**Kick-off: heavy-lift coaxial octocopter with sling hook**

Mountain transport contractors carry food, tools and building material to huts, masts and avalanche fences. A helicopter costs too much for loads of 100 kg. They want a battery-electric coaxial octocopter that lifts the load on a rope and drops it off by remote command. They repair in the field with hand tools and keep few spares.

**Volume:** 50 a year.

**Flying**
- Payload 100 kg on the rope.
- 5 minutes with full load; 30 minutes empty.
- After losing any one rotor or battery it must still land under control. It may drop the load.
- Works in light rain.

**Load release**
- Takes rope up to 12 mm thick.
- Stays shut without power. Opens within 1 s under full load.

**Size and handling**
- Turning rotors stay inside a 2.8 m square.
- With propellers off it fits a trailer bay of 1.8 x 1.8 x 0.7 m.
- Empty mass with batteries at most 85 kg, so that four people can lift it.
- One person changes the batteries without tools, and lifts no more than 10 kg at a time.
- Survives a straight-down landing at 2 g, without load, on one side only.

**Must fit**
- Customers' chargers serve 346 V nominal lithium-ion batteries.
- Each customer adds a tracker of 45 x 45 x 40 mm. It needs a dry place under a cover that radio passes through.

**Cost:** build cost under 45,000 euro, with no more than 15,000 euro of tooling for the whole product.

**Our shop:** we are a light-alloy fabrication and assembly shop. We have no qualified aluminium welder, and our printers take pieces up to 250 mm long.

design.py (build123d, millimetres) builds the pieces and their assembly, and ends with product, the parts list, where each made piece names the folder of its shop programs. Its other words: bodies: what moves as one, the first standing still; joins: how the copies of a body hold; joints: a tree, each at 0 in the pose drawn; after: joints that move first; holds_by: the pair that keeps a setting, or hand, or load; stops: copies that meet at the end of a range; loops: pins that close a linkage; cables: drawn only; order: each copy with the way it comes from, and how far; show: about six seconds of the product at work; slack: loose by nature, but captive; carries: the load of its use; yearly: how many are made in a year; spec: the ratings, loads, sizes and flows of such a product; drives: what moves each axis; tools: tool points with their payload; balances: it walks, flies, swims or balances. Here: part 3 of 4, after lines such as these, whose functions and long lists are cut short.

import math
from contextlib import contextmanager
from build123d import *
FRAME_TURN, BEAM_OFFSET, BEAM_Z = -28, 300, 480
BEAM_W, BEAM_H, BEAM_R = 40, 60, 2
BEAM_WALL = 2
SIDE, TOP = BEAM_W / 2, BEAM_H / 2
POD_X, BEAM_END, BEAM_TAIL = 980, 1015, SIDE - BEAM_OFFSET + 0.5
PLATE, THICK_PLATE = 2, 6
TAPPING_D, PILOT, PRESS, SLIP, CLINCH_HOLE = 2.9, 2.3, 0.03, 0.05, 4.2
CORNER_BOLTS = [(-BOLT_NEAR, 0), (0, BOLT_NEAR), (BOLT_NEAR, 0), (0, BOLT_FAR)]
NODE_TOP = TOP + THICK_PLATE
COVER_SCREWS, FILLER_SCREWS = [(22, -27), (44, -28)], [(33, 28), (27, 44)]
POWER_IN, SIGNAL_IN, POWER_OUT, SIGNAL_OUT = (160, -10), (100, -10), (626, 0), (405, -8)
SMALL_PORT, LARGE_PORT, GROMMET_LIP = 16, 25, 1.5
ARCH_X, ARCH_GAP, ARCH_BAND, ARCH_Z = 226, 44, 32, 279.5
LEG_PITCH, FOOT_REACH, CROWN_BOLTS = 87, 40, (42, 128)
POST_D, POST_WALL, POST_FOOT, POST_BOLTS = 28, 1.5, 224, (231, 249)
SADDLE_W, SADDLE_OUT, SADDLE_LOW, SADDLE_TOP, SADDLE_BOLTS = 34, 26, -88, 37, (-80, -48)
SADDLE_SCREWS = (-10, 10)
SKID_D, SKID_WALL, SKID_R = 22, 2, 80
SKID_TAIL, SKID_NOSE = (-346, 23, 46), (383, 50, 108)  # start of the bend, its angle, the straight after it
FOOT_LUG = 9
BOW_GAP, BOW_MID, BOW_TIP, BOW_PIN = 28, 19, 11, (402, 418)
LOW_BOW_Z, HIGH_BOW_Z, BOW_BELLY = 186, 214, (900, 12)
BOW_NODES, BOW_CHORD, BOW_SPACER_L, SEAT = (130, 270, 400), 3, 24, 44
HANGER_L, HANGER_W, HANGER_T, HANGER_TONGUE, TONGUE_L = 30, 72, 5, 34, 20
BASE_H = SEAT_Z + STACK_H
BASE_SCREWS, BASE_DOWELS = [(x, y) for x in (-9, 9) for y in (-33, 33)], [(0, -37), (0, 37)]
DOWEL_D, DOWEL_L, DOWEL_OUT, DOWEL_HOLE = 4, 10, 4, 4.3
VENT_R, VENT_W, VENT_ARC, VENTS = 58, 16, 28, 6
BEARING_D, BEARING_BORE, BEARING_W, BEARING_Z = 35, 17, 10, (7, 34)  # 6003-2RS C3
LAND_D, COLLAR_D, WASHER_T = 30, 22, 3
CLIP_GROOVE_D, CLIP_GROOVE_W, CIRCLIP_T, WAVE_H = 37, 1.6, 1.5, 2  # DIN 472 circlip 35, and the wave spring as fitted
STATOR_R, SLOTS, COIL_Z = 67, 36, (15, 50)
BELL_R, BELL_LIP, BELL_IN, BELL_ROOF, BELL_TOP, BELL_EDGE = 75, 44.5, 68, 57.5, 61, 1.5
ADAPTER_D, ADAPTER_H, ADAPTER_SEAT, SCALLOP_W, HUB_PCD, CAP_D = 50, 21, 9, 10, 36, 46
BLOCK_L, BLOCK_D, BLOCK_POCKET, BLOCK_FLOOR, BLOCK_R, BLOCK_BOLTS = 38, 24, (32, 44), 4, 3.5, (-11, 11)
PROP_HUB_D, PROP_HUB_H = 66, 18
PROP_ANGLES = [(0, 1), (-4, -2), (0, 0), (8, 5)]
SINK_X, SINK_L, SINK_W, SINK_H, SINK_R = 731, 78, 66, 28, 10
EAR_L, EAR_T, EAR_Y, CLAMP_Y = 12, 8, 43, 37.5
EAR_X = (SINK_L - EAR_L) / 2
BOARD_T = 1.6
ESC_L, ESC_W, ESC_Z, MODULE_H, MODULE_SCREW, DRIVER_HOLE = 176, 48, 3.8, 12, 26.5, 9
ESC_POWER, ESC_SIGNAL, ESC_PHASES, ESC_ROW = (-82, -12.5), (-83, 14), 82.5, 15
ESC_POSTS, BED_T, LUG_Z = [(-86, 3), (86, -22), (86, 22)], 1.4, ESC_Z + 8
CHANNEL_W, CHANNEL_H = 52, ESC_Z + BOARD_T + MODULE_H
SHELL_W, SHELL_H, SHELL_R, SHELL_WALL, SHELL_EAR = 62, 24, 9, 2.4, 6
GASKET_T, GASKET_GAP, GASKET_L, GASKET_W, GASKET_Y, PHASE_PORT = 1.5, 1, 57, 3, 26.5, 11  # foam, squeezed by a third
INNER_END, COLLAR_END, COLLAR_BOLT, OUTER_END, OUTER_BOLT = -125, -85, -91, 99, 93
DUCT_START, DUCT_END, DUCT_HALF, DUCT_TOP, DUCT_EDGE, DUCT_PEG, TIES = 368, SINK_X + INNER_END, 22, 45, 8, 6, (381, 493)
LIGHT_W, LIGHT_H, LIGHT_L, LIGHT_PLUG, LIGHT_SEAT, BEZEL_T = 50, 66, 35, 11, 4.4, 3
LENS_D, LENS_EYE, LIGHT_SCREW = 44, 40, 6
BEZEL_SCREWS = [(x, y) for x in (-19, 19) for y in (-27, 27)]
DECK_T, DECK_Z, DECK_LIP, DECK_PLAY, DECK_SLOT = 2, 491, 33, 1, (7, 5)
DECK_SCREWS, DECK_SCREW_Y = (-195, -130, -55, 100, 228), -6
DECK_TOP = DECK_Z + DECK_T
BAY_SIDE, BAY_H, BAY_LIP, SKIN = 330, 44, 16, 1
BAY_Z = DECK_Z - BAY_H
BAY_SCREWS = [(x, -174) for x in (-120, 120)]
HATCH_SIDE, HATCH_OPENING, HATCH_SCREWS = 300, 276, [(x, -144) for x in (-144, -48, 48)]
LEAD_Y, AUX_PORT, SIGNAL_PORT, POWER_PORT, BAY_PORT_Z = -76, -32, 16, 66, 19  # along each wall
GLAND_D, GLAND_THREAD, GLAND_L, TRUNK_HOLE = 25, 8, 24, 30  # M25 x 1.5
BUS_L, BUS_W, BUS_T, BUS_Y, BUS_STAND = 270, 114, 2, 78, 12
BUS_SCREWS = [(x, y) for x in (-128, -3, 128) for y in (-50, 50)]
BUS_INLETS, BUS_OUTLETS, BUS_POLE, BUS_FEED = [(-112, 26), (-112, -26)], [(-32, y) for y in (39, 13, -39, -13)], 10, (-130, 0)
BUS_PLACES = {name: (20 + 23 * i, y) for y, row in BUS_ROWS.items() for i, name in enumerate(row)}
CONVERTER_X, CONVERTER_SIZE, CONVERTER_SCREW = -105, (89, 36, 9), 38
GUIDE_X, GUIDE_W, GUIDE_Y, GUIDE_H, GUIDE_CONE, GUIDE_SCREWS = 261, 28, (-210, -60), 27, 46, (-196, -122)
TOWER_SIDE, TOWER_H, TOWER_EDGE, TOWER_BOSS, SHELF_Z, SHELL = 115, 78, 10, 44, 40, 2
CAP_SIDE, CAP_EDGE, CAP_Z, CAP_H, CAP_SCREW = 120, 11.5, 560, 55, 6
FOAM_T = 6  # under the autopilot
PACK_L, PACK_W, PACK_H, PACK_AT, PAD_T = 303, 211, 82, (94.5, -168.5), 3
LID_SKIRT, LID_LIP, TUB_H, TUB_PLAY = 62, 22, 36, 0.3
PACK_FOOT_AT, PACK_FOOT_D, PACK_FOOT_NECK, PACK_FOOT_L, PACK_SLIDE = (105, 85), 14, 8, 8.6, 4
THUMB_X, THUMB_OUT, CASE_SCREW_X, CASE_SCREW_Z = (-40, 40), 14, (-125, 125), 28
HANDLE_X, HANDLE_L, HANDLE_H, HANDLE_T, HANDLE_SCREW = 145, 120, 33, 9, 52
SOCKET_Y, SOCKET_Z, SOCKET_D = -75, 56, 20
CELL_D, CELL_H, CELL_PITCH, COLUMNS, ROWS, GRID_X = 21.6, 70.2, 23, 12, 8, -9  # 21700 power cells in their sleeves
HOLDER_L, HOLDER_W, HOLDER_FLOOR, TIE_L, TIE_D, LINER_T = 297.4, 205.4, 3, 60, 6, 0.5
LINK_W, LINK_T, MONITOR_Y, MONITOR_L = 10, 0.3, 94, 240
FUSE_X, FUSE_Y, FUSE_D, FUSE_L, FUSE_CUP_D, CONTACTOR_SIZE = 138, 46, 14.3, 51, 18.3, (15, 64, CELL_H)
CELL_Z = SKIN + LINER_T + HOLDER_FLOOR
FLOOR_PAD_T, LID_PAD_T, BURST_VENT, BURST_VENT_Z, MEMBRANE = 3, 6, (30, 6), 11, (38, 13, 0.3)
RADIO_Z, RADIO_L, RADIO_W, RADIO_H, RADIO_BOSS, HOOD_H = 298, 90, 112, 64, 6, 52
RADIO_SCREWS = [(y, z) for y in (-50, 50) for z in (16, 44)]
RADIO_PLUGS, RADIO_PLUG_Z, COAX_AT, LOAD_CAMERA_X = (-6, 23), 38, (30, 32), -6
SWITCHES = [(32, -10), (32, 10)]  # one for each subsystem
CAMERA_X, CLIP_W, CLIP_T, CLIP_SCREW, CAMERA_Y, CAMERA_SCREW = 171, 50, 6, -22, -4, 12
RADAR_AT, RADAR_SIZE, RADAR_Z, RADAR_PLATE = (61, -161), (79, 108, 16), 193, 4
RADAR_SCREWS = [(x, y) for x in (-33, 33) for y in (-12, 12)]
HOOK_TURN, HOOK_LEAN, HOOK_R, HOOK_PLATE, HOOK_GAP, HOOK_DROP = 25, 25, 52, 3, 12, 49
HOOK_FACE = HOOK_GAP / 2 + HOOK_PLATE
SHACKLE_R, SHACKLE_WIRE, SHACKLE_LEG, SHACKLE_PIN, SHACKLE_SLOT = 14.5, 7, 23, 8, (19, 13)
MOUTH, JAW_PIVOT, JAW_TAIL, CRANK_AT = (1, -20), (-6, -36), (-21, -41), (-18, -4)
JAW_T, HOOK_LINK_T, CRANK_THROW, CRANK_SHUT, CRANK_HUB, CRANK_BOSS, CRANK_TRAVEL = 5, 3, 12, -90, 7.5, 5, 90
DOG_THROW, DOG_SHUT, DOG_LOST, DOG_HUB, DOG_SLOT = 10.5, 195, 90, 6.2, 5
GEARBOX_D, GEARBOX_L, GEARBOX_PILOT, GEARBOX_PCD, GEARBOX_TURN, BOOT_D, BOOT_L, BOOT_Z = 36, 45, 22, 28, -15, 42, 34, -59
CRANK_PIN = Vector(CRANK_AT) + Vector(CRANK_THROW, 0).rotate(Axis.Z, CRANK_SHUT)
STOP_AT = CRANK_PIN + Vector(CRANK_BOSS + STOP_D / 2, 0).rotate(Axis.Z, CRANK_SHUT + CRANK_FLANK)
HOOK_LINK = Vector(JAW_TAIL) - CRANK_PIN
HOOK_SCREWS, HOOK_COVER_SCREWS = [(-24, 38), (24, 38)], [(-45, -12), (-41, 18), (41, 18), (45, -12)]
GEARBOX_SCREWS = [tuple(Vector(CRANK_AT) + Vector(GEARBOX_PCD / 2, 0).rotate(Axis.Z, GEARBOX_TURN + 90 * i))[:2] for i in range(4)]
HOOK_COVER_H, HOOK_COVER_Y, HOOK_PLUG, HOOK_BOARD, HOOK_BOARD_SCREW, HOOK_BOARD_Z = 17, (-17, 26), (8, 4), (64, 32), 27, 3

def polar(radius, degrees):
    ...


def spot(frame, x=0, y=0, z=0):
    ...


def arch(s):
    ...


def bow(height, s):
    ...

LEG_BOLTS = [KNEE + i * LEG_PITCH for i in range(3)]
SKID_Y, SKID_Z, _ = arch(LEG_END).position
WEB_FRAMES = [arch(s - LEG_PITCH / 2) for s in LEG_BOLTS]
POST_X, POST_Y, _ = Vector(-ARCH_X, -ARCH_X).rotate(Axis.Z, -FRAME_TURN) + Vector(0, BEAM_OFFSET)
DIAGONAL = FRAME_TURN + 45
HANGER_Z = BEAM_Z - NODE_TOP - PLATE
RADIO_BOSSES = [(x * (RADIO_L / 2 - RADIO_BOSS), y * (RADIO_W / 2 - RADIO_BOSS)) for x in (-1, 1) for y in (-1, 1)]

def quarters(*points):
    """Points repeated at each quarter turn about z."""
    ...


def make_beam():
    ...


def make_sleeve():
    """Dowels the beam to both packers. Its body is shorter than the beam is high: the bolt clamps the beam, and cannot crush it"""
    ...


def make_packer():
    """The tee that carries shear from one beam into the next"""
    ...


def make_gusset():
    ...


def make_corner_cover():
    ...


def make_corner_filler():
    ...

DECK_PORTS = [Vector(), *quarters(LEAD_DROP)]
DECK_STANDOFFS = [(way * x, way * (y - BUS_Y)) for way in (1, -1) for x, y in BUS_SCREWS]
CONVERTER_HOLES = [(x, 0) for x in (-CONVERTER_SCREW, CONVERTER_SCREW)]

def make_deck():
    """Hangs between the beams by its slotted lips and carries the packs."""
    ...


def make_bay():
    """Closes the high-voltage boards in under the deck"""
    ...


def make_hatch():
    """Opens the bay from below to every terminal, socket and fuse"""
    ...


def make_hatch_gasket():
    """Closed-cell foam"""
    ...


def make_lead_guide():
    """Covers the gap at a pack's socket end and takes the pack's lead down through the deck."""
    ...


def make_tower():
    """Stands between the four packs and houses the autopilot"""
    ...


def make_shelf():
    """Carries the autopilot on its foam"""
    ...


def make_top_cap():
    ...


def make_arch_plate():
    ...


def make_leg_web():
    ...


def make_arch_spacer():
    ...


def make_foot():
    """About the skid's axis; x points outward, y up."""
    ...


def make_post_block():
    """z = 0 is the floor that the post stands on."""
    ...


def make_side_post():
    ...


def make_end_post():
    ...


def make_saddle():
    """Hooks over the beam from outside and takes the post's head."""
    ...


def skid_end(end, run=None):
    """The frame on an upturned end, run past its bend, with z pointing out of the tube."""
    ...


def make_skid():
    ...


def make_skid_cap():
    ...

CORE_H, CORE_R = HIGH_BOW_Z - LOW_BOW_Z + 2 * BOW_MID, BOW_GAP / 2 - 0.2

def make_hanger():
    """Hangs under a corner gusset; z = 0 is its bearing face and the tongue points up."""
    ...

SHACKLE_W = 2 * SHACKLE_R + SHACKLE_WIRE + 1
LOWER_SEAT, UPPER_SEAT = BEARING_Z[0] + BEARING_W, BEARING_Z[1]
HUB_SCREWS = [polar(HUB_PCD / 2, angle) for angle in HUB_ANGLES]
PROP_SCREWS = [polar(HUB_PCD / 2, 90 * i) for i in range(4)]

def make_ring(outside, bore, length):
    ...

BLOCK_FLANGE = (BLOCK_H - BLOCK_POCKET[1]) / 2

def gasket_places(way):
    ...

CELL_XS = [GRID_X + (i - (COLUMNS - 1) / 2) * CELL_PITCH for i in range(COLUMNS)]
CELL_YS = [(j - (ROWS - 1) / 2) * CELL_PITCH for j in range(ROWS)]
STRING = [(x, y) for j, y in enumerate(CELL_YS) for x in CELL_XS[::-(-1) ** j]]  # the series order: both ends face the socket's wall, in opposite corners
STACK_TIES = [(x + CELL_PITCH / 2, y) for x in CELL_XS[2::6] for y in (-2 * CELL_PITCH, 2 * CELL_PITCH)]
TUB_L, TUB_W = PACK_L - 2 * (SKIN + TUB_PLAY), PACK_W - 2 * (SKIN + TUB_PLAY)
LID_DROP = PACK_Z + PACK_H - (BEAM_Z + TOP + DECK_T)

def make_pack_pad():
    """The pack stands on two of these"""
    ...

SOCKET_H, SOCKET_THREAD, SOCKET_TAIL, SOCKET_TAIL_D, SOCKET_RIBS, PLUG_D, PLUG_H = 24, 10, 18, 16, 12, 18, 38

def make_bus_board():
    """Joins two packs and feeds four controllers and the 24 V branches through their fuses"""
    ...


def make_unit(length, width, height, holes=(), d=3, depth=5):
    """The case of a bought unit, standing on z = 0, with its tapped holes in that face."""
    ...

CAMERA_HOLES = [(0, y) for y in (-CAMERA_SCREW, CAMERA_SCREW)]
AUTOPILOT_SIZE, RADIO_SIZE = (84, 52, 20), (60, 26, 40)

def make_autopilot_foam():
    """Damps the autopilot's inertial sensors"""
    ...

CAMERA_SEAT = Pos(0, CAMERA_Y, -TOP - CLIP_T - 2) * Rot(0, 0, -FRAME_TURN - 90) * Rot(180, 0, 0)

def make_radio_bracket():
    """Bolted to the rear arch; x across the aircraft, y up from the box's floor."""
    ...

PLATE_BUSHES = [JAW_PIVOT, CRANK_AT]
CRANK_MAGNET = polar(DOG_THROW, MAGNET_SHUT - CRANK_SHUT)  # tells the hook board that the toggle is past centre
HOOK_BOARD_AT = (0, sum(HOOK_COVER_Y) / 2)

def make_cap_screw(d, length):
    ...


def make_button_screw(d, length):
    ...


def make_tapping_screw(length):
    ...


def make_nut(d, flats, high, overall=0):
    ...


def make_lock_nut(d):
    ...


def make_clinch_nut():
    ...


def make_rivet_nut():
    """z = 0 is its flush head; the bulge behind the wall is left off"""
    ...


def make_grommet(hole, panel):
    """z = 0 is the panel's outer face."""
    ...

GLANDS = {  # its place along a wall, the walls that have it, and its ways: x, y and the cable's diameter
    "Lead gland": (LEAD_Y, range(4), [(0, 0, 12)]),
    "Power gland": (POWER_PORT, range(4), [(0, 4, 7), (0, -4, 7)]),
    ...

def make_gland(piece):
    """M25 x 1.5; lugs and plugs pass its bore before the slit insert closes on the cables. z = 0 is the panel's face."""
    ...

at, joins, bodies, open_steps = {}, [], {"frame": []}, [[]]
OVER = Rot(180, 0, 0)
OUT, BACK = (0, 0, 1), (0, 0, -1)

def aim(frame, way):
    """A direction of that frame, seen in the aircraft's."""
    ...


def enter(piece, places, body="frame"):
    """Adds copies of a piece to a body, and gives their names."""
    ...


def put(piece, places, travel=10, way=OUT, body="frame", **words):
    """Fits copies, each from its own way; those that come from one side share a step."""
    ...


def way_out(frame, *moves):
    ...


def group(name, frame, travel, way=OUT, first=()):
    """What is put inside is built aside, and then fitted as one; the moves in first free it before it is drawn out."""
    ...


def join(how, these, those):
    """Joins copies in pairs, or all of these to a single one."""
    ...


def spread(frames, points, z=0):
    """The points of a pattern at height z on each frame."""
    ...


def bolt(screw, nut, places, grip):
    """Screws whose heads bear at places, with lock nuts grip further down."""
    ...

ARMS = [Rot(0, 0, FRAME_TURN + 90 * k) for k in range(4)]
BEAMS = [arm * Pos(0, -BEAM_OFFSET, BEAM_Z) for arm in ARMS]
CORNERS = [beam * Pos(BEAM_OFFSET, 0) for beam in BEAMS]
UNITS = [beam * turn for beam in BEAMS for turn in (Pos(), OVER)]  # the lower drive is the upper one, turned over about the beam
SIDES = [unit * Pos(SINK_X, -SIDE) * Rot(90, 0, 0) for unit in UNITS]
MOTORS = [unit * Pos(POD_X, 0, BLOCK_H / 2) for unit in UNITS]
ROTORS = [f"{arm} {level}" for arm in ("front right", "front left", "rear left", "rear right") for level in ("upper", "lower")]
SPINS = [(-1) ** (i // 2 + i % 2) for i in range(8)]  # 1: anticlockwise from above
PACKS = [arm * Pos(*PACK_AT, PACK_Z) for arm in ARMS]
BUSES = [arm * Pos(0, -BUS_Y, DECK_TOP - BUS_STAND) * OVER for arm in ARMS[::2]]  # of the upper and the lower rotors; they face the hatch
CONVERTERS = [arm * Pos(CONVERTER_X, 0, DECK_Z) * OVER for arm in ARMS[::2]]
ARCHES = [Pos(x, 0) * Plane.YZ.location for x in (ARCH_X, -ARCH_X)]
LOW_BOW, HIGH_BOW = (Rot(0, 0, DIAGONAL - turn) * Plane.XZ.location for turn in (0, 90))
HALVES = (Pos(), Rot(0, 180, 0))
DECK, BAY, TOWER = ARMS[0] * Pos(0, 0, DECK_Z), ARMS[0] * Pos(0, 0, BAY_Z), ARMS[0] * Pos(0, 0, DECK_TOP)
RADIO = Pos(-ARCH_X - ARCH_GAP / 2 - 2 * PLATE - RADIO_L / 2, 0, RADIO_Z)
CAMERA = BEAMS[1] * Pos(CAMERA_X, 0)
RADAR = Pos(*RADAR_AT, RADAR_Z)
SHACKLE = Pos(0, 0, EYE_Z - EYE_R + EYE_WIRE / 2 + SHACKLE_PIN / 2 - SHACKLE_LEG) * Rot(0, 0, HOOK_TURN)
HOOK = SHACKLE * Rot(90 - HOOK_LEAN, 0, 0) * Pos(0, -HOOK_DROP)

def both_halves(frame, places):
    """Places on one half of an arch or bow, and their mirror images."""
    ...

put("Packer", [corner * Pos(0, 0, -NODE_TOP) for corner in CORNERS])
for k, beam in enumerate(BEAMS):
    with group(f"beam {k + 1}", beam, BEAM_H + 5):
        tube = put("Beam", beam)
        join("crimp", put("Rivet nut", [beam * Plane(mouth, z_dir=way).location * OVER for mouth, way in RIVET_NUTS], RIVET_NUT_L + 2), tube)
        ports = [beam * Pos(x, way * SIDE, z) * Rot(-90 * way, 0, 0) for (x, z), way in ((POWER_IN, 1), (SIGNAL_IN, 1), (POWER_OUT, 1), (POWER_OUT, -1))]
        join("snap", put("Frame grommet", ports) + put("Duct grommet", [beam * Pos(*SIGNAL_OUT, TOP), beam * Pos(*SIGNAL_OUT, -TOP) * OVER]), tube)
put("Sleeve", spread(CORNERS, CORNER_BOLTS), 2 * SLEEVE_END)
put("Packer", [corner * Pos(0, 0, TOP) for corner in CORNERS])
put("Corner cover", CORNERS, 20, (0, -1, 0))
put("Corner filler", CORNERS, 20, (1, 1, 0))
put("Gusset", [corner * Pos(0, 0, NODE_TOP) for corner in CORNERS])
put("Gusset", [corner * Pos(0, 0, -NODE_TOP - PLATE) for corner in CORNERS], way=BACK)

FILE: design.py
put("Hanger", [Rot(0, 0, DIAGONAL + 90 * k) * Pos(BOW_PIN[0], 0, HANGER_Z) * OVER for k in range(4)])
bolt("Corner bolt", "Lock nut M6", spread(CORNERS, CORNER_BOLTS[:2], NODE_TOP + PLATE), 2 * (NODE_TOP + PLATE) + HANGER_T)
bolt("Corner bolt", "Lock nut M6", spread(CORNERS, CORNER_BOLTS[2:], NODE_TOP + PLATE), 2 * (NODE_TOP + PLATE))
put("Tapping screw", spread(CORNERS, COVER_SCREWS + FILLER_SCREWS, NODE_TOP + PLATE), 12)

# Deck, with the autopilot's tower
with group("deck", DECK, 25):
    deck = put("Deck", DECK)
    join("press", put("Clinch nut", spread(DECK, quarters(*BAY_SCREWS), DECK_T)), deck)
    join("press", put("Standoff", [place * OVER for place in spread(DECK, DECK_STANDOFFS, DECK_T)], BUS_STAND + 2, BACK), deck)
    put("Converter", CONVERTERS)
    put("Button screw M3x6", [place * OVER for place in spread(CONVERTERS, CONVERTER_HOLES, -DECK_T)])
    join("snap", put("Frame grommet", spread(DECK, DECK_PORTS, DECK_T)), deck)
    pads = [pack * Pos(x, 0, -PAD_T) * Rot(0, 0, 90) for pack in PACKS for x in (-135, 136)]
    join("glue", put("Pack pad", pads), deck)
    put("Lead guide", [arm * Pos(GUIDE_X, 0, DECK_TOP) for arm in ARMS], 30)
    put("Tower", TOWER)
    put("Tapping screw", [place * OVER for place in spread(DECK, quarters((TOWER_BOSS, TOWER_BOSS), *[(GUIDE_X, y) for y in GUIDE_SCREWS]))], 12)
    shelf = put("Shelf", TOWER * Pos(0, 0, SHELF_Z), TOWER_H)
    put("Tapping screw", spread(TOWER, quarters((TOWER_BOSS, TOWER_BOSS)), SHELF_Z + PLATE), TOWER_H)
    foam = put("Autopilot foam", TOWER * Pos(0, 0, SHELF_Z + PLATE), TOWER_H)
    join("glue", foam, shelf)
    join("glue", put("Autopilot", TOWER * Pos(0, 0, SHELF_Z + PLATE + FOAM_T), TOWER_H), foam)
    with group("top cap", TOWER, 25):
        cap = put("Top cap", ARMS[0] * Pos(0, 0, CAP_Z))
        join("glue", put("Satellite receiver", ARMS[0] * Pos(0, 0, CAP_Z + CAP_H - SHELL) * OVER, CAP_H), cap)
    put("Tapping screw", [arm * Plane.YZ.location * Pos(0, CAP_Z + CAP_SCREW, CAP_SIDE / 2) for arm in ARMS[::2]], 12)
put("Button screw M4x12", spread(BEAMS, [(x, DECK_SCREW_Y) for x in DECK_SCREWS], TOP + DECK_T), 15)

# High-voltage bay; it stays open below until every cable is in
put("Bus board", BUSES)
put("Button screw M3x8", spread(BUSES, BUS_SCREWS, BUS_T))
gland_at = lambda piece, side: ARMS[side] * Plane.XZ.location * Pos(GLANDS[piece][0], BAY_Z + BAY_PORT_Z, BAY_SIDE / 2)
with group("bay", BAY, BAY_H + 5, BACK):
    bay = put("Bay", BAY)
    join("press", put("Clinch nut", spread(BAY, quarters(*HATCH_SCREWS), SKIN)), bay)
    for piece, (_, walls, _) in GLANDS.items():
        put(piece, [gland_at(piece, side) for side in walls])
        put("Gland nut", [gland_at(piece, side) * Pos(0, 0, -SKIN) * OVER for side in walls])
put("Button screw M3x5", [place * OVER for place in spread(DECK, quarters(*BAY_SCREWS), -SKIN)])

# Landing gear
SADDLES = [beam * Pos(POST_X, 0) for beam in BEAMS]
put("Saddle", SADDLES, BEAM_W + 10, (0, -1, 0))
put("Button screw M4x16", spread(SADDLES, [(0, y) for y in SADDLE_SCREWS], SADDLE_TOP), 20)
ARCH_GRIP = ARCH_GAP + 2 * PLATE
RADIO_BRACKET = ARCHES[1] * Pos(0, RADIO_Z, -ARCH_GRIP / 2 - PLATE)
with group("gear", Pos(), 70, BACK):
    for frame, rear in zip(ARCHES, (False, True)):
        with group("rear arch" if rear else "front arch", Pos(), 30):
            put("Arch plate", frame * Pos(0, 0, -ARCH_GRIP / 2))
            put("Arch spacer", both_halves(frame, [arch(s) for s in (*CROWN_BOLTS, *LEG_BOLTS[:2])]))
            put("Leg web", [place * Rot(-90, 0, 0) for place in both_halves(frame, WEB_FRAMES)], way=(0, -1, 0))
            put("Foot", frame * Pos(SKID_Y, SKID_Z))
            put("Foot", frame * HALVES[1] * Pos(SKID_Y, SKID_Z), way=BACK)
            posts = [Pos(frame.position.X, way * ARCH_X, POST_FOOT) for way in (1, -1)]
            put("Post block", posts, way=(1, 0, 0))
            put("Arch plate", frame * Pos(0, 0, ARCH_GAP / 2))
            for piece, place in zip(("End post", "Side post") if rear else ("Side post", "End post"), posts):
                put(piece, place, 45)
            heads = lambda places: [place * Pos(0, 0, ARCH_GRIP / 2) for place in both_halves(frame, places)]
            if rear:
                put("Radio bracket", RADIO_BRACKET, way=BACK)
            bolt("Long bolt", "Lock nut M4", heads([arch(CROWN_BOLTS[0])]), ARCH_GRIP + PLATE * rear)
            bolt("Long bolt", "Lock nut M4", heads([arch(s) for s in (CROWN_BOLTS[1], *LEG_BOLTS)] + [Pos(ARCH_X, z) for z in POST_BOLTS]), ARCH_GRIP)
    for way in (1, -1):
        skid = Pos(0, way * SKID_Y, SKID_Z)
        with group(f"{'port' if way > 0 else 'starboard'} skid", skid, 25, (0, 3 * way, -1)):
            tube = put("Skid", skid)
            join("glue", put("Skid cap", [skid * skid_end(end).location for end in (SKID_TAIL, SKID_NOSE)], 15), tube)
        bolt("Button screw M4x40", "Lock nut M4", [skid * Pos(x, way * SKID_D / 2) * Rot(-90 * way, 0, 0) for x in (-ARCH_X, ARCH_X)], SKID_D + FOOT_LUG)
put("Cheek", [saddle * Pos(0, -SADDLE_OUT - PLATE / 2) * Plane.XZ.location for saddle in SADDLES])
put("Cheek", [saddle * Pos(0, SIDE + PLATE / 2) * Plane.XZ.location for saddle in SADDLES], 30, (0, 1, 0))
bolt("Long bolt", "Lock nut M4", [saddle * Plane.XZ.location * Pos(0, z, SADDLE_OUT + PLATE) for saddle in SADDLES for z in SADDLE_BOLTS], SADDLE_OUT + SIDE + 2 * PLATE)

# Load cradle, with the radar
BOW_GRIP = BOW_GAP + 2 * PLATE
EYE = Pos(0, 0, LOW_BOW_Z - BOW_MID - PLATE) * Rot(0, 0, HOOK_TURN)

with group("cradle", Pos(), 40, BACK):
    for name, frame, height in (("Low", LOW_BOW, LOW_BOW_Z), ("High", HIGH_BOW, HIGH_BOW_Z)):
        with group(f"{name.lower()} bow", Pos(), 80):
            nodes = both_halves(frame, [bow(height, s) for s in BOW_NODES])
            put(f"{name} bow plate", frame * Pos(0, 0, -BOW_GRIP / 2))
            put("Bow spacer", nodes[name == "High":])
            if name == "High":
                with group("radar", frame, 15):
                    put("Radar", RADAR * OVER)
                    put("Radar mount", RADAR)
                    put("Button screw M3x8", spread(RADAR, RADAR_SCREWS, RADAR_PLATE))
            put(f"{name} bow plate", frame * Pos(0, 0, BOW_GAP / 2))
            bolt("Button screw M4x40", "Lock nut M4", [node * Pos(0, 0, BOW_GRIP / 2) for node in nodes], BOW_GRIP)
    CELL = Rot(0, 0, DIAGONAL) * Pos(0, 0, LOW_BOW_Z - BOW_MID)
    put("Eye plate", CELL * Pos(0, 0, -PLATE), way=BACK)
    put("Cradle core", CELL, CORE_H + 5)
    put("Load plate", CELL * Pos(0, 0, CORE_H))
    put("Eye bolt", EYE, 95, BACK)
    put("Lock nut M10", CELL * Pos(0, 0, CORE_H + THICK_PLATE), 20)
bolt("Hanger bolt", "Lock nut M5", [frame * half * Pos(*BOW_PIN, BOW_GRIP / 2) for frame in (LOW_BOW, HIGH_BOW) for half in HALVES], BOW_GRIP)

# Radio box, cameras and antennas
RADIO_PLUG_FRAMES = [RADIO * Plane.XZ.location * Pos(x, RADIO_PLUG_Z, RADIO_W / 2) * Rot(0, 0, lean) for x, lean in zip(RADIO_PLUGS, (4, 16))]
LOAD_CAMERA = RADIO * Pos(LOAD_CAMERA_X, 0) * OVER
with group("radio box", RADIO, 15, (-1, 0, 0)):
    box = put("Radio box", RADIO)
    put("Arming switch", [place * OVER for place in spread(RADIO, SWITCHES)], RADIO_H + 20, BACK)
    put("Switch nut", [place * OVER for place in spread(RADIO, SWITCHES)], 18)
    put("Load camera", LOAD_CAMERA)
    put("Button screw M3x8", [place * OVER for place in spread(LOAD_CAMERA, CAMERA_HOLES, -3)], RADIO_H)
    for piece, way in (("Control radio", 1), ("Termination unit", -1)):
        join("glue", put(piece, RADIO * Pos(0, way * COAX_AT[0], 3), RADIO_H), box)
    put("Angle plug", RADIO_PLUG_FRAMES)
    put("Panel nut M12", [place * Pos(0, 0, -SHELL_WALL) * OVER for place in RADIO_PLUG_FRAMES], 6)
    put("Radio hood", RADIO * Pos(0, 0, RADIO_H))
    put("Tapping screw", spread(RADIO, RADIO_BOSSES, RADIO_H + 3), 12)
put("Tapping screw", spread(RADIO_BRACKET, RADIO_SCREWS, PLATE), 12)
ANTENNAS = [place * Rot(-90, 0, 0) * Pos(0, 0, PLATE / 2) for place in both_halves(ARCHES[1], WEB_FRAMES[1:2])]
put("Antenna", ANTENNAS, 12)
put("Antenna nut", [place * Pos(0, 0, -PLATE) * OVER for place in ANTENNAS])
with group("front camera", CAMERA, BEAM_W + 10, (0, -1, 0)):
    put("Camera clip", CAMERA)
    put("Front camera", CAMERA * CAMERA_SEAT)
    put("Button screw M3x8", [place * OVER for place in spread(CAMERA * CAMERA_SEAT, CAMERA_HOLES, -4)], BEAM_H + 20)
put("Button screw M4x12", CAMERA * Plane.XZ.location * Pos(0, CLIP_SCREW, SIDE + CLIP_T - 2), 15)

# Speed controllers; their terminals stay open until the motors are on
for i, (name, side) in enumerate(zip(ROTORS, SIDES)):
    join("glue", put("Controller bed", side), [f"Beam-{i // 2 + 1}"])
    with group(f"{name} controller", side, 25):
        put("Heat sink", side)
        with group(f"{name} power stage", side, 45, BACK):
            board = put("Controller board", side * Pos(0, 0, ESC_Z))
            join("solder", put("Power module", side * Pos(0, 0, ESC_Z + BOARD_T)), board)
        put("Button screw M4x8", [side * Pos(x, 0, CHANNEL_H - 1.5) * OVER for x in (-MODULE_SCREW, MODULE_SCREW)], 25)
put("Strap", [unit * Pos(SINK_X, 0, TOP) for unit in UNITS], 15)
put("Long bolt", spread(SIDES, [(x, CLAMP_Y) for x in (-EAR_X, EAR_X)], EAR_T), 60)

# Motor blocks and lights
BLOCKS = [unit * Pos(POD_X, -SIDE) * Rot(90, 0, 0) for unit in UNITS]
put("Motor block", BLOCKS)
bolt("Block bolt", "Lock nut M5", spread(BLOCKS[::2], [(0, y) for y in BLOCK_BOLTS], BLOCK_FLOOR), BEAM_W + 2 * BLOCK_FLOOR)
LIGHTS = [beam * Pos(BEAM_END, 0) * Plane.YZ.location for beam in BEAMS]
put("Light holder", LIGHTS, 15)
put("Tapping screw", [unit * Pos(BEAM_END - LIGHT_SCREW, -SIDE) * Rot(90, 0, 0) for unit in UNITS], 12)
put("Light board", [light * Pos(0, 0, LIGHT_SEAT) for light in LIGHTS], LIGHT_L)
put("Green lens", [LIGHTS[k] * Pos(0, 0, LIGHT_SEAT + BOARD_T) for k in (0, 3)], LIGHT_L)
put("Red lens", [LIGHTS[k] * Pos(0, 0, LIGHT_SEAT + BOARD_T) for k in (1, 2)], LIGHT_L)
put("Bezel", [light * Pos(0, 0, LIGHT_L) for light in LIGHTS])
put("Tapping screw", spread(LIGHTS, BEZEL_SCREWS, LIGHT_L + BEZEL_T), 12)

PARKED = [motor * Rot(0, 0, (-1) ** i * (PROP_ANGLES[i // 2][i % 2] - FRAME_TURN - 90 * (i // 2))) for i, motor in enumerate(MOTORS)]


def put_bearing(motor, rotor, z, way):
    """Gives the names of its outer and its inner ring."""
    rings = enter("Bearing outer ring", [motor * Pos(0, 0, z)]) + enter("Bearing inner ring", [motor * Pos(0, 0, z)], rotor)
    open_steps[-1].append({"put": rings, "from": aim(motor, way), "travel": 20})
    return rings


for name, motor, rotor in zip(ROTORS, MOTORS, PARKED):
    with group(f"{name} motor", motor, 10):
        base = put("Motor base", motor)
        join("press", put("Base dowel", spread(motor, BASE_DOWELS, -DOWEL_OUT), way=BACK), base)
        fixed = put_bearing(motor, name, BEARING_Z[0], BACK)
        join("press", fixed[:1], base)
        join("snap", put("Circlip", motor * Pos(0, 0, BEARING_Z[0]), way=BACK), base)
        put("Bearing spacer", rotor * Pos(0, 0, LOWER_SEAT), 30, body=name)
        put("Wave spring", motor * Pos(0, 0, UPPER_SEAT - WAVE_H), 15)
        floating = put_bearing(motor, name, UPPER_SEAT, OUT)
        join("glue", put("Stator", motor, 32), base)
        join("press", fixed[1:] + floating[1:], put("Shaft", rotor, BASE_H, body=name))
        put("End washer", rotor * Pos(0, 0, BEARING_Z[0]) * OVER, body=name)
        put("Button screw M5x12", rotor * Pos(0, 0, BEARING_Z[0] - WASHER_T) * OVER, 20, body=name)
        with group(f"{name} bell", motor, 75):
            bell = put("Bell", rotor, body=name)
            join("glue", put("Magnet ring", rotor, way=BACK, body=name), bell)
        put("Adapter", rotor * Pos(0, 0, BELL_TOP), 32, body=name)
        put("Hub screw", spread(rotor, HUB_SCREWS, BELL_TOP + ADAPTER_SEAT), 32, body=name)
    for way in (1, -1):  # through the open side of each block, and tightened with an angled key
        screws = enter("Base screw", [place * OVER for place in spread(motor, [p for p in BASE_SCREWS if p[1] * way > 0], -BLOCK_FLANGE)])
        open_steps[-1].append({"put": screws, **way_out(motor, (0, 0, -21), (0, way * BLOCK_D, 0))})

# Covers and ducts. The outer cover is threaded on the phase lead, and slid up once the lugs are screwed down
for i, (name, side) in enumerate(zip(ROTORS, SIDES)):
    join("glue", put("Cover gasket", spread(side, gasket_places(1) + gasket_places(-1))), [f"Beam-{i // 2 + 1}"])
    with group(f"{name} outer cover", side, 25):
        cover = put("Outer cover", side)
        join("snap", put("Lead grommet", side * Plane.YZ.location * Pos(0, LUG_Z, OUTER_END)), cover)
put("Inner cover", SIDES, 45)
bolt("Cover bolt", "Lock nut M4", spread(SIDES, [(x, CLAMP_Y) for x in (COLLAR_BOLT, OUTER_BOLT)], SHELL_EAR), BEAM_W + 2 * SHELL_EAR)
ducts = [put("Duct", unit * Pos(DUCT_START, 0), 20)[0] for unit in UNITS]
ties = enter("Cable tie", spread(BEAMS, [(x, 0) for x in TIES]))
open_steps[-1].append({"put": ties, "in_place": "tied"})
joins += [[tie, ducts[i // 2 * 2 + level], "tie"] for i, tie in enumerate(ties) for level in (0, 1)]

# Cargo hook
HOOK_FRONT = HOOK * Pos(0, 0, HOOK_FACE)
HOOK_PLUG_FRAME = HOOK_FRONT * Pos(*HOOK_PLUG, HOOK_COVER_H) * Rot(0, 0, 25)
CRANK, DOG = (HOOK * Pos(CRANK_AT) * Rot(0, 0, angle) for angle in (CRANK_SHUT, DOG_SHUT))
MOTOR_FACE = Pos(0, 0, -HOOK_FACE - HOOK_PLATE)
TOGGLE = HOOK * Pos(CRANK_PIN + HOOK_LINK / 2) * Rot(0, 0, math.degrees(math.atan2(HOOK_LINK.Y, HOOK_LINK.X)))
LINK_Z = (JAW_T + HOOK_LINK_T) / 2 + 0.2


def put_bushed(name, piece, place, bush, seats, travel, body):
    """Presses bushes into a piece aside, and fits it; gives the piece's name."""
    with group(name, HOOK, travel):
        carrier = put(piece, place, body=body)
        join("press", put(bush, [place * Pos(seat) for seat in seats], body=body), carrier)
    return carrier


LINK_EYES = [(way * HOOK_LINK.length / 2, 0, -HOOK_LINK_T / 2) for way in (1, -1)]
with group("hook", SHACKLE, 25, BACK):
    back = put_bushed("back plate", "Hook back", HOOK * Pos(0, 0, -HOOK_FACE), "Plate bush", PLATE_BUSHES, 10, "hook")
    put("Motor plate", HOOK * MOTOR_FACE, way=BACK, body="hook")
    unit = enter("Gear motor", [HOOK * MOTOR_FACE], "hook") + enter("Gear motor shaft", [DOG * MOTOR_FACE], "dog")
    unit += enter("Gear motor boot", [HOOK * MOTOR_FACE * Pos(*CRANK_AT, BOOT_Z)], "hook")
    open_steps[-1].append({"put": unit, "from": aim(HOOK, BACK), "travel": 25})
    put("Flat screw", spread(HOOK, GEARBOX_SCREWS, -HOOK_GAP / 2), 12, body="hook")
    join("press", put("Stop pin", HOOK * Pos(STOP_AT) * Pos(0, 0, -HOOK_FACE), body="hook"), back)
    put("Hook frame", HOOK, 20, body="hook")
    with group("dog", HOOK, 20):
        dogs = put("Dog", DOG * Pos(0, 0, -LINK_Z), body="dog")
        dog_pin = put("Link pin", DOG * Pos(DOG_THROW, 0, -JAW_T), body="dog")
    put_bushed("back link", "Hook link", TOGGLE * Pos(0, 0, -LINK_Z), "Link bush", LINK_EYES, 20, "toggle")
    with group("jaw", HOOK, 20):
        jaw = put("Jaw", HOOK, body="jaw")
        join("press", put("Jaw pivot", HOOK * Pos(*JAW_PIVOT, -HOOK_FACE), 15, body="jaw") + put("Link pin", HOOK * Pos(*JAW_TAIL, -JAW_T), body="jaw"), jaw)
    with group("crank", HOOK, 20):
        crank = put("Crank", CRANK, body="crank")
        join("press", put("Crank bush", CRANK * Pos(0, 0, -JAW_T / 2), body="crank") + put("Link pin", CRANK * Pos(CRANK_THROW, 0, -JAW_T), body="crank"), crank)
        join("glue", put("Latch magnet", CRANK * Pos(*CRANK_MAGNET, -JAW_T / 2), body="crank"), crank)
    put_bushed("front link", "Hook link", TOGGLE * Pos(0, 0, LINK_Z), "Link bush", LINK_EYES, 10, "toggle")
    join("press", dogs + put("Dog", DOG * Pos(0, 0, LINK_Z), body="dog"), dog_pin)
    put_bushed("front plate", "Hook front", HOOK * Pos(0, 0, HOOK_GAP / 2), "Plate bush", PLATE_BUSHES, 10, "hook")
    put("Hook screw", spread(HOOK_FRONT, HOOK_SCREWS), 22, body="hook")
    with group("hook cover", HOOK, 10):
        put("Hook cover", HOOK_FRONT, body="hook")
        put("Angle plug", HOOK_PLUG_FRAME, body="hook")
        put("Panel nut M12", HOOK_PLUG_FRAME * Pos(0, 0, -SHELL_WALL) * OVER, 18, body="hook")
        HOOK_DRIVER = HOOK_FRONT * Pos(*HOOK_BOARD_AT, HOOK_BOARD_Z)
        put("Hook board", HOOK_DRIVER, way=BACK, body="hook")
        put("Tapping screw", [HOOK_DRIVER * Pos(x, 0) * OVER for x in (-HOOK_BOARD_SCREW, HOOK_BOARD_SCREW)], 12, body="hook")
    put("Hook cover screw", spread(HOOK_FRONT, HOOK_COVER_SCREWS, HOOK_COVER_H), 38, body="hook")
    open_steps[-1].append({"put": enter("Shackle", [SHACKLE], "shackle"), "turn": {"at": SHACKLE.position, "axis": aim(SHACKLE, (1, 0, 0)), "angle": 90 - HOOK_LEAN},
                           "from": aim(HOOK, BACK), "travel": 45})
put("Shackle pin", SHACKLE * Plane.XZ.location * Pos(0, SHACKLE_LEG, SHACKLE_W / 2), SHACKLE_W + 3, body="shackle")

# The bay is shut
HATCH = BAY * Pos(0, 0, -GASKET_GAP)
with group("hatch", HATCH, 2 * BEAM_OFFSET, (0, -1, 0), first=[(0, 0, -30), (85, 0, 0)]):  # under a beam, between its post and the corner
    hatch = put("Hatch", HATCH * Pos(0, 0, -SKIN))
    join("glue", put("Hatch gasket", HATCH), hatch)
for place in spread(HATCH, quarters(*HATCH_SCREWS), -SKIN):
    put("Button screw M3x6", place * OVER)

# Battery packs are built in the upturned lid, so that the braids reach the socket through the holders' notch before the tub shuts them in.
# A pack is lowered, pushed inward and screwed down.
PLUGS = [pack * Plane((PACK_L / 2 + SOCKET_H, SOCKET_Y, SOCKET_Z), x_dir=(0, *polar(1, 25)), z_dir=(1, 0, 0)).location for pack in PACKS]
for k, pack in enumerate(PACKS):
    middle, lid_top = pack * Pos(0, 0, CELL_Z + CELL_H / 2), pack * Pos(0, 0, PACK_H)
    holders = [middle * turn * Pos(0, 0, -CELL_H / 2 - HOLDER_FLOOR) for turn in (Pos(), OVER)]
    sides = [pack * Rot(0, 0, turn) * Plane.XZ.location * Pos(x, CASE_SCREW_Z) for turn in (0, 180) for x in CASE_SCREW_X]
    with group(f"pack {k + 1}", pack, 130, first=[(0, -PACK_SLIDE, 0)]):
        lid = put("Pack lid", lid_top * OVER)
        for x in (-HANDLE_X, HANDLE_X):
            feet = [place * OVER for place in spread(lid_top, [(x, -HANDLE_SCREW), (x, HANDLE_SCREW)])]
            with group(f"{'outer' if x > 0 else 'inner'} handle {k + 1}", pack, 10):
                handle = put("Handle", lid_top * Pos(x, 0) * Plane.YZ.location)
                join("press", put("Insert", feet), handle)
            put("Button screw M4x6", [foot * Pos(0, 0, SKIN) for foot in feet], LID_SKIRT)
        join("glue", put("Liner", lid_top * Pos(0, 0, -SKIN) * OVER, LID_SKIRT), lid)
        wall = pack * Plane.YZ.location * Pos(SOCKET_Y, SOCKET_Z, PACK_L / 2)
        put("Pack socket", wall, SOCKET_TAIL + 2)
        put("Panel nut M20", wall * Pos(0, 0, -SKIN) * OVER, SOCKET_TAIL + 2)
        with group(f"cell stack {k + 1}", pack, LID_SKIRT + 5, BACK):
            for half in ("Cell holder", "End holder"):
                put(half, holders[0])
            put("Stack tie", spread(middle, STACK_TIES))
            put("Nylon screw", [place * OVER for place in spread(holders[0], STACK_TIES)], 16)
            cells = enter("Cell", [middle * Pos(p) * (Pos() if i % 2 else OVER) for i, p in enumerate(STRING)])
            open_steps[-1].append({"put": cells, "from": OUT, "travel": 10})
            put("Fuse cup", middle * Pos(FUSE_X, FUSE_Y, -CELL_H / 2))
            put("Pack fuse", middle * Pos(FUSE_X, FUSE_Y))
            put("Fuse cup", middle * Pos(FUSE_X, FUSE_Y, CELL_H / 2) * OVER, way=BACK)
            put("Pack contactor", middle * Pos(FUSE_X, 0, -CELL_H / 2))
            put("Cell monitor", middle * Pos(GRID_X, MONITOR_Y) * Rot(-90, 0, 0), way=(0, -1, 0))
            for half in ("Cell holder", "End holder"):
                put(half, holders[1], way=BACK)
            put("Nylon screw", [place * OVER for place in spread(holders[1], STACK_TIES)], 16)
            steps = [(Vector(a), Vector(b)) for a, b in zip(STRING, STRING[1:])]
            links = put("Cell link", [middle * Pos((a + b) / 2) * Rot(0, 0, 90 * (a.X == b.X)) * (Pos() if i % 2 else OVER) * Pos(0, 0, CELL_H / 2) for i, (a, b) in enumerate(steps)], 5)
            join("weld", links + links, cells[:-1] + cells[1:])
            put("Lid pad", lid_top * Pos(0, 0, -SKIN - LINER_T) * OVER, way=BACK)
        put("Floor pad", pack * Pos(0, 0, SKIN + LINER_T), way=BACK)
        with group(f"pack tub {k + 1}", pack, TUB_H + 5, BACK):
            tub = put("Pack tub", pack)
            join("press", put("Clinch nut", [side * Pos(0, 0, TUB_W / 2 - SKIN) * OVER for side in sides]), tub)
            join("press", put("Clinch stud", pack * Pos(*PACK_FOOT_AT, SKIN) * OVER, way=BACK), tub)
            put("Pack foot", pack * Pos(PACK_FOOT_AT) * OVER)
            join("glue", put("Vent membrane", pack * Plane.YZ.location * Pos(SOCKET_Y, BURST_VENT_Z, TUB_L / 2)), tub)
            join("glue", put("Liner", pack * Pos(0, 0, SKIN), TUB_H), tub)
        put("Button screw M3x5", [side * Pos(0, 0, PACK_W / 2) for side in sides])
    put("Thumb screw", spread(pack, [(x, -PACK_W / 2 - THUMB_OUT) for x in THUMB_X], PACK_H - LID_DROP + SKIN), 15)
    put("Pack plug", PLUGS[k], 18)  # the socket's coupling ring screws onto it

# Propellers go on last
for i, (name, rotor) in enumerate(zip(ROTORS, PARKED)):
    hub = rotor * Pos(0, 0, BELL_TOP + ADAPTER_H + PROP_HUB_H / 2)
    put("Propeller CCW" if SPINS[i] > 0 else "Propeller CW", hub * OVER if i % 2 else hub, 15, BACK if i % 2 else OUT, name)
    put("Propeller cap", hub * Pos(0, 0, PROP_HUB_H / 2), body=name)
    put("Propeller screw", spread(hub, PROP_SCREWS, PROP_HUB_H / 2 + PLATE), 38, body=name)


# ---------------------------------------------------------------- wiring
# Traction bus, 346 V (403 V full), floating from the airframe: cells - 63 A fuse - contactor - socket - 2 x 6 mm2 lead - bus board.
#   A pack gives 30 A in a loaded hover and 45 A for minutes; the autopilot allows 60 A for 10 s, and drops the load if a pack fails.
#   Packs 3 and 4 feed the upper rotors' board, packs 1 and 2 the lower. Each controller has a 30 A fuse and a 2 x 3.3 mm2 ETFE cable
#   inside its beam (15 A, 30 A peak); its 750 V 50 A power module drives the motor through 3 x 3.3 mm2 (20 A, 38 A peak), sensorless.
# Each pack's monitor reads its 96 cells, its thermistors and its insulation to the case. The socket is dead until ENABLE is high and the
#   LOOP core shows the partner pack plugged in and within 5 V; the contactor then pre-charges and closes. The monitor opens it on a fault.
# 24 V, 6 A, one isolated converter a subsystem, and a fuse for each branch: lights (0.06 A each), monitors, radar, cameras, radios, and
#   through the trunk cables the autopilot with its satellite receiver. Controllers, autopilot, radios and hook (driver board, gear motor
#   1.9 A with its encoder, latch sensor) draw from both converters through diodes, so that each goes on with one.
# Signals: each subsystem has a CAN bus for its four controllers alone, at 500 kbit/s, and a DATA bus for monitors, radar and radios.
#   HOOK runs from the autopilot to the hook board and LATCHED back; VIDEO runs from the front camera to the video radio.
# Stop: each channel of the termination unit, with its own receiver and cell, holds one subsystem's ENABLE high through its arming switch.
#   Without it that subsystem's gate drivers are off and its contactors open. With it the rotors still wait to be started by radio.
# A lead of several cores is drawn as one cable; signal plugs, the ring lugs and screws on the boards' terminals, and the ties in the bay
#   and along bows and legs are left off


def run(frame, *stops, body="frame"):
    """Points of a cable in that frame, each with its heading."""
    return [[body, spot(frame, *point), aim(frame, way)] for point, way in stops]


def cable(d, *runs, finish="black rubber"):
    cables.append({"d": d, "finish": finish, "through": sum(runs, [])})


cables = []
X, Y, Z, NX, NY, NZ = (1, 0, 0), (0, 1, 0), (0, 0, 1), (-1, 0, 0), (0, -1, 0), (0, 0, -1)
ESC_TOP = ESC_Z + BOARD_T
TERMINAL_H, SOCKET_TOP, SIGNAL_LANE, POWER_LANES = 11, 8, BAY_Z + 3, (BAY_Z + 7, BAY_Z + 14)  # over a bus board's face, and heights in the bay


def to_socket(bus, place, height, towards):
    """The start of a cable on a bus board, from which it sinks toward that point."""
    start = spot(BUSES[bus], *place, BUS_T + height)
    level = Vector(towards.X - start.X, towards.Y - start.Y)
    stops = [(start, level.normalized() + Vector(NZ))]
    if level.length > 60:
        stops.append((Vector(start.X, start.Y, towards.Z) + 28 * level.normalized(), level))
    return run(Pos(), *stops)


def from_bay(bus, place, gland, side, way=0, height=SOCKET_TOP, lane=SIGNAL_LANE):
    """From a bus board, over the hatch, and through one way of a gland."""
    port = gland_at(gland, side) * Pos(GLANDS[gland][2][way][:2])
    turn = Vector(*tuple(spot(port, z=-GLAND_THREAD - 34))[:2], lane)
    lead = to_socket(bus, place, height, turn)
    heading = (turn - lead[-1][1]).normalized() + Vector(aim(port, Z))
    return lead + run(Pos(), (turn, heading)) + run(port, *[((0, 0, z), Z) for z in (-GLAND_THREAD - 1, GLAND_L + 1)])


for i, (unit, side, motor) in enumerate(zip(UNITS, SIDES, MOTORS)):
    k, bus, up = i // 2, i % 2, (-1) ** i
    beam, outlet, lane = BEAMS[k], (k - 2 * bus) % 4, POWER_IN[1] + 4 * up
    cable(7, from_bay(bus, BUS_OUTLETS[outlet], "Power gland", k, bus, TERMINAL_H, POWER_LANES[bus]),
          run(beam, ((POWER_IN[0], SIDE - 1, lane), (1, -1, 0)), ((POWER_IN[0] + 20, 11.5, lane), X), ((440, 11.5, lane), X)),
          run(unit, ((POWER_OUT[0] - 30, -8, 0), X), ((POWER_OUT[0], 1 - SIDE, 0), (1, -0.85, 0))),
          run(side, ((*ESC_POWER, LUG_Z), (1, -0.6, 0))))
    lane = SIGNAL_IN[1] + 4 * up
    cable(4, from_bay(bus, BUS_PLACES[f"controller {outlet + 1}"], "Signal gland", k, bus),
          run(beam, ((SIGNAL_IN[0] + 2, SIDE - 1, lane), (0.6, -0.8, 0)), ((170, -11, 14 * up), X), ((360, -11, 14 * up), X),
              ((SIGNAL_OUT[0], SIGNAL_OUT[1], (TOP - 1) * up), (1, 0, up)), ((SIGNAL_OUT[0] + 24, SIGNAL_OUT[1], 36 * up), X)),
          run(unit, ((DUCT_END - 14, -8, 36), X), ((DUCT_END + 8, -15, 36), (1, -0.9, 0)), ((DUCT_END + 17, -28, 27), (0.4, -0.4, -0.8))),
          run(side, ((-97, 18, 10), (1, -0.6, -0.1)), ((*ESC_SIGNAL, ESC_TOP + 2.2), X)))
    cable(8, run(side, ((ESC_PHASES, 0, LUG_Z), X), ((OUTER_END + 3, 0, LUG_Z), X)), run(unit, ((874, -38, -16), X)),
          run(motor, ((-64, -32, -26), (0.7, 0.1, 1)), ((*polar(VENT_R, 210), COIL_Z[0]), Z)))

for k, (arm, beam, pack, plug) in enumerate(zip(ARMS, BEAMS, PACKS, PLUGS)):
    cable(3, from_bay(k // 2, BUS_PLACES[f"light {k % 2 + 1}"], "Signal gland", k, 2),
          run(beam, ((SIGNAL_IN[0] - 5, SIDE - 1, SIGNAL_IN[1]), (0.6, -0.8, 0)), ((125, 5, 2), (1, 0, 0.6)), ((190, 12, 14), X), ((800, 12, 14), X), ((930, 0, 0), X), ((BEAM_END + LIGHT_SEAT, 0, 0), X)))
    bus, inlet, wall = 1 - k // 2, 1 - k % 2, (k + 1) % 4
    arching = run(arm, ((GUIDE_X - 42, LEAD_Y, BAY_Z + BAY_PORT_Z), X), ((GUIDE_X - 4, LEAD_Y - 2, DECK_TOP + 2), (0.4, 0, 0.9)),
                  ((GUIDE_X, LEAD_Y - 14, DECK_TOP + GUIDE_CONE), (0, -0.45, 0.9)), ((282, -158, 579), (0.3, -1, 0))) + run(plug, ((24, 0, PLUG_H - 13), NX))
    cable(12, from_bay(bus, BUS_INLETS[inlet], "Lead gland", wall, 0, TERMINAL_H, sum(POWER_LANES) / 2), arching)
    cable(3, from_bay(bus, BUS_PLACES[f"monitor {inlet + 1}"], "Lead gland", wall), arching)  # from the gland on, inside the lead's jacket
    # Sleeved flat braids of 8 mm2. The two poles leave from opposite corners, and the plus goes straight to its fuse; the tags are left off
    top, upper, lower, tail = CELL_Z + CELL_H + 0.6, SOCKET_Z, 2 * CELL_Z + CELL_H - SOCKET_Z, PACK_L / 2 - SOCKET_TAIL + 4
    cable(1, run(pack, ((*STRING[0], top), X), ((FUSE_X - 7, CELL_YS[0], top), X), ((tail, SOCKET_Y - 14, top - 11), NZ), ((tail, SOCKET_Y - SOCKET_TAIL_D / 2, SOCKET_Z), Y)))
    for stops in ((((*STRING[-1], top), X), ((FUSE_X - 7, CELL_YS[-1], top), X), ((FUSE_X, CELL_YS[-1] - 6, top - 11), (0, -1, -1)), ((FUSE_X, FUSE_Y + FUSE_D / 2, upper), NY)),
                  (((FUSE_X, FUSE_Y - FUSE_D / 2, lower), NY), ((FUSE_X, CONTACTOR_SIZE[1] / 2, lower), NY)),
                  (((FUSE_X, -CONTACTOR_SIZE[1] / 2, upper), NY), ((tail, SOCKET_Y + SOCKET_TAIL_D / 2, SOCKET_Z), NY))):
        cable(1, run(pack, *stops), finish="orange rubber")
    monitor, behind = (GRID_X + MONITOR_L / 2, MONITOR_Y), FUSE_X + 9.5
    cable(1, run(pack, ((*monitor, 46), X), ((behind, 60, 46), NY), ((behind, -34, 46), NY), ((tail, -60, 44), (-0.2, -1, 0)), ((tail - 3, SOCKET_Y, SOCKET_Z - SOCKET_TAIL_D / 2), Z)), finish="grey plastic")
    cable(1, run(pack, ((*monitor, 40), X), ((behind, 60, 40), NY), ((behind, FUSE_Y - 3, 40), NY), ((FUSE_X + 2, CONTACTOR_SIZE[1] / 2, 40), NY)), finish="grey plastic")
    for x in CELL_XS[1:-1:3]:
        lane, y = x + CELL_PITCH / 2, CELL_YS[0]
        cable(1, run(pack, ((lane, MONITOR_Y - 1, 50), NY), ((lane, 0, 50), NY), ((lane, y + 14, 50), NY), ((x + 8, y + 7, 50), (-1, -1, 0))), finish="grey plastic")

for bus, converter in enumerate(CONVERTERS):
    for place, way in ((BUS_FEED, -1), (BUS_PLACES["converter"], 1)):
        tap = converter * Pos(way * 20, 0, CONVERTER_SIZE[2])
        cable(3, to_socket(bus, place, TERMINAL_H, spot(tap, z=22)), run(tap, ((0, 0, 0), (0, -0.5, -1))))
    way, centre = 1 - 2 * bus, DECK * Pos(0, 7 * (2 * bus - 1))
    cable(4, to_socket(bus, BUS_PLACES["autopilot"], SOCKET_TOP, spot(centre, z=-36)), run(centre, ((0, 0, -12), Z), ((0, 0, DECK_T + 2), Z)),
          run(TOWER, ((0, -20 * way, 20), (0, -way, 1)), ((0, -40 * way, SHELF_Z + 1), Z), ((0, -AUTOPILOT_SIZE[1] / 2 * way, SHELF_Z + 18), (0, way, 0.2))))
there, back = (to_socket(bus, BUS_PLACES["tie"], TERMINAL_H, Vector(0, 0, SIGNAL_LANE)) for bus in (0, 1))
cable(4, there, [[body, point, [-v for v in way]] for body, point, way in reversed(back)])
cable(3, run(TOWER, ((20, 0, SHELF_Z + PLATE + FOAM_T + AUTOPILOT_SIZE[2]), Z), ((10, 0, CAP_Z + CAP_H - SHELL - 16 - DECK_TOP), Z)))


def under_lead(side):
    """From an accessory gland, under the pack's lead, toward the corner."""
    return run(ARMS[side], ((LEAD_Y, -236, BAY_Z - 1), (-1, 0, -0.3)))


def down_bow(frame, height, nodes):
    """From under the frame down the side of a bow."""
    beside = BOW_GRIP / 2 + 8
    return run(frame, ((300, 428, beside), X), ((372, 385, beside), NY)) + sum((run(frame * bow(height, s), ((0, 0, beside), NX)) for s in nodes), [])


to_hook = under_lead(0) + down_bow(LOW_BOW * HALVES[1] * Pos(0, 0, -BOW_GRIP - 16), LOW_BOW_Z, (330, 250, 150)) + run(HOOK_PLUG_FRAME, ((0, 28, 15), NY), body="hook")
for bus, d in enumerate((5, 3)):  # a feed from each subsystem; from the gland on they share one jacket
    cable(d, from_bay(bus, BUS_PLACES["hook"], "Accessory gland", 0), to_hook)
cable(5, from_bay(0, BUS_PLACES["sensor"], "Accessory gland", 1), under_lead(1), down_bow(HIGH_BOW, HIGH_BOW_Z, (330,)),
      run(RADAR, ((-25, -RADAR_SIZE[1] / 2 - 16, 4), (0, 1, -1)), ((-25, -RADAR_SIZE[1] / 2, -8), Y)))
cable(5, from_bay(1, BUS_PLACES["sensor"], "Accessory gland", 2), under_lead(2), run(Pos(), ((262, 70, 428), (0.6, -1, 0))), run(CAMERA * CAMERA_SEAT, ((-18, 0, 16), X)))
for bus, plug in enumerate(RADIO_PLUG_FRAMES):
    cable(5, from_bay(bus, BUS_PLACES["radio"], "Radio gland", 3, bus), run(ARMS[3], ((SIGNAL_PORT, 10 * bus - 240, BAY_Z - 3), (1, 0, -0.3))),
          run(Pos(), ((-262 + 12 * bus, -62, 428), (-0.4, -1, -0.3))), run(plug, ((0, 28, 15), NY)))
for way, antenna in zip((1, -1), ANTENNAS):
    cable(3, run(RADIO, ((RADIO_SIZE[0] / 2, way * COAX_AT[0], COAX_AT[1]), X), ((RADIO_L / 2 + 8, way * COAX_AT[0], COAX_AT[1]), X)),
          run(Pos(), ((-192, way * 90, 312), (0.2, way, -0.4)), ((-188, way * 240, 225), (0, way, -1)), ((-196, way * 286, 138), (-0.6, 0.1 * way, -1))), run(antenna, ((0, 0, -9), Z)))
cable(3, run(LOAD_CAMERA, ((0, 0, 0), NZ), ((0, 0, -14), NZ)), run(RADIO, ((LOAD_CAMERA_X, RADIO_SIZE[1] / 2 - COAX_AT[0], 28), NY)))
inlet, roof = 8 - RADIO_W / 2, 3 + RADIO_SIZE[2]
for x in RADIO_PLUGS:
    cable(2, run(RADIO, ((x, inlet, RADIO_PLUG_Z), Y), ((x, -COAX_AT[0] - RADIO_SIZE[1] / 2, RADIO_PLUG_Z), Y)))
cable(2, run(RADIO, ((RADIO_PLUGS[1], inlet, RADIO_PLUG_Z + 3), (0, 0.5, 1)), ((RADIO_PLUGS[1], -36, roof + 8), Y), ((RADIO_PLUGS[1], 20, roof + 8), Y), ((RADIO_PLUGS[1], COAX_AT[0], roof), NZ)))
for i, (x, y) in enumerate(SWITCHES):
    for pole in (-4, 4):
        high = 28 + 8 * i + pole / 2
        cable(2, run(RADIO, ((x + pole, y, 18), Z), ((x - 14 + pole, y - 2, high), (-1, -0.5, 0)), ((x - 22 + pole, RADIO_SIZE[1] / 2 - COAX_AT[0], high), NY)))
cable(3, run(HOOK_FRONT, ((*HOOK_PLUG, HOOK_COVER_H - 8), (1, 0.3, -0.4)), ((20, 12, HOOK_BOARD_Z + BOARD_T + 2.2), (1, 1, 0)), body="hook"))
cable(4, run(HOOK_FRONT, ((-14, 14, HOOK_BOARD_Z + BOARD_T + 2.2), Y), ((-14, HOOK_COVER_Y[1], 8), Y), ((-24, 52, 6), (-0.4, 0.8, -0.5)), ((-32, 52, -22), (-0.1, -0.6, -1)),
             ((CRANK_AT[0], 34, -72), (0.1, -0.6, -1)), ((CRANK_AT[0], CRANK_AT[1] + BOOT_D / 2, -94), NY), body="hook"))


def copies(piece, shape):
    return [place * shape for place in at[piece]]


if __name__ == "__main__":
    assembly = Compound(children=[
        *copies("Beam", make_beam()),  # Beam
        *copies("Rivet nut", make_rivet_nut()),  # Rivet nut
        *copies("Frame grommet", make_grommet(LARGE_PORT, BEAM_WALL)),  # Frame grommet
        *copies("Duct grommet", make_grommet(SMALL_PORT, BEAM_WALL)),  # Duct grommet
        *copies("Sleeve", make_sleeve()),  # Sleeve
        *copies("Packer", make_packer()),  # Packer
        *copies("Corner cover", make_corner_cover()),  # Corner cover
        *copies("Corner filler", make_corner_filler()),  # Corner filler
        *copies("Gusset", make_gusset()),  # Gusset
        *copies("Hanger", make_hanger()),  # Hanger
        *copies("Corner bolt", make_cap_screw(6, 90)),  # Corner bolt
        *copies("Lock nut M6", make_lock_nut(6)),  # Lock nut M6
        *copies("Tapping screw", make_tapping_screw(9.5)),  # Tapping screw
        *copies("Deck", make_deck()),  # Deck
        *copies("Clinch nut", make_clinch_nut()),  # Clinch nut
        *copies("Pack pad", make_pack_pad()),  # Pack pad
        *copies("Lead guide", make_lead_guide()),  # Lead guide
        *copies("Tower", make_tower()),  # Tower
        *copies("Shelf", make_shelf()),  # Shelf
        *copies("Autopilot foam", make_autopilot_foam()),  # Autopilot foam
        *copies("Autopilot", make_unit(*AUTOPILOT_SIZE)),  # Autopilot
        *copies("Top cap", make_top_cap()),  # Top cap
        *copies("Satellite receiver", make_unit(60, 60, 16)),  # Satellite receiver
        *copies("Button screw M4x12", make_button_screw(4, 12)),  # Button screw M4x12
        *copies("Bay", make_bay()),  # Bay
        *copies("Standoff", make_ring(CLINCH_HOLE, 3, BUS_STAND)),  # Standoff
        *copies("Lead gland", make_gland("Lead gland")),  # Lead gland
        *copies("Power gland", make_gland("Power gland")),  # Power gland
        *copies("Signal gland", make_gland("Signal gland")),  # Signal gland
        *copies("Accessory gland", make_gland("Accessory gland")),  # Accessory gland
        *copies("Radio gland", make_gland("Radio gland")),  # Radio gland
        *copies("Gland nut", make_nut(GLAND_D, 30, 4)),  # Gland nut
        *copies("Hatch", make_hatch()),  # Hatch
        *copies("Hatch gasket", make_hatch_gasket()),  # Hatch gasket
        *copies("Converter", make_unit(*CONVERTER_SIZE, CONVERTER_HOLES)),  # Converter
        *copies("Button screw M3x5", make_button_screw(3, 5)),  # Button screw M3x5
        *copies("Bus board", make_bus_board()),  # Bus board
        *copies("Button screw M3x6", make_button_screw(3, 6)),  # Button screw M3x6
        *copies("Saddle", make_saddle()),  # Saddle
        *copies("Button screw M4x16", make_button_screw(4, 16)),  # Button screw M4x16
        *copies("Arch plate", make_arch_plate()),  # Arch plate
        *copies("Arch spacer", make_arch_spacer()),  # Arch spacer
        *copies("Leg web", make_leg_web()),  # Leg web
        *copies("Foot", make_foot()),  # Foot
        *copies("Post block", make_post_block()),  # Post block
        *copies("Side post", make_side_post()),  # Side post
        *copies("End post", make_end_post()),  # End post
        *copies("Long bolt", make_cap_screw(4, 55)),  # Long bolt
        *copies("Lock nut M4", make_lock_nut(4)),  # Lock nut M4
        *copies("Radio bracket", make_radio_bracket()),  # Radio bracket
        *copies("Skid", make_skid()),  # Skid
        *copies("Skid cap", make_skid_cap()),  # Skid cap
        *copies("Button screw M4x40", make_button_screw(4, 40)),  # Button screw M4x40
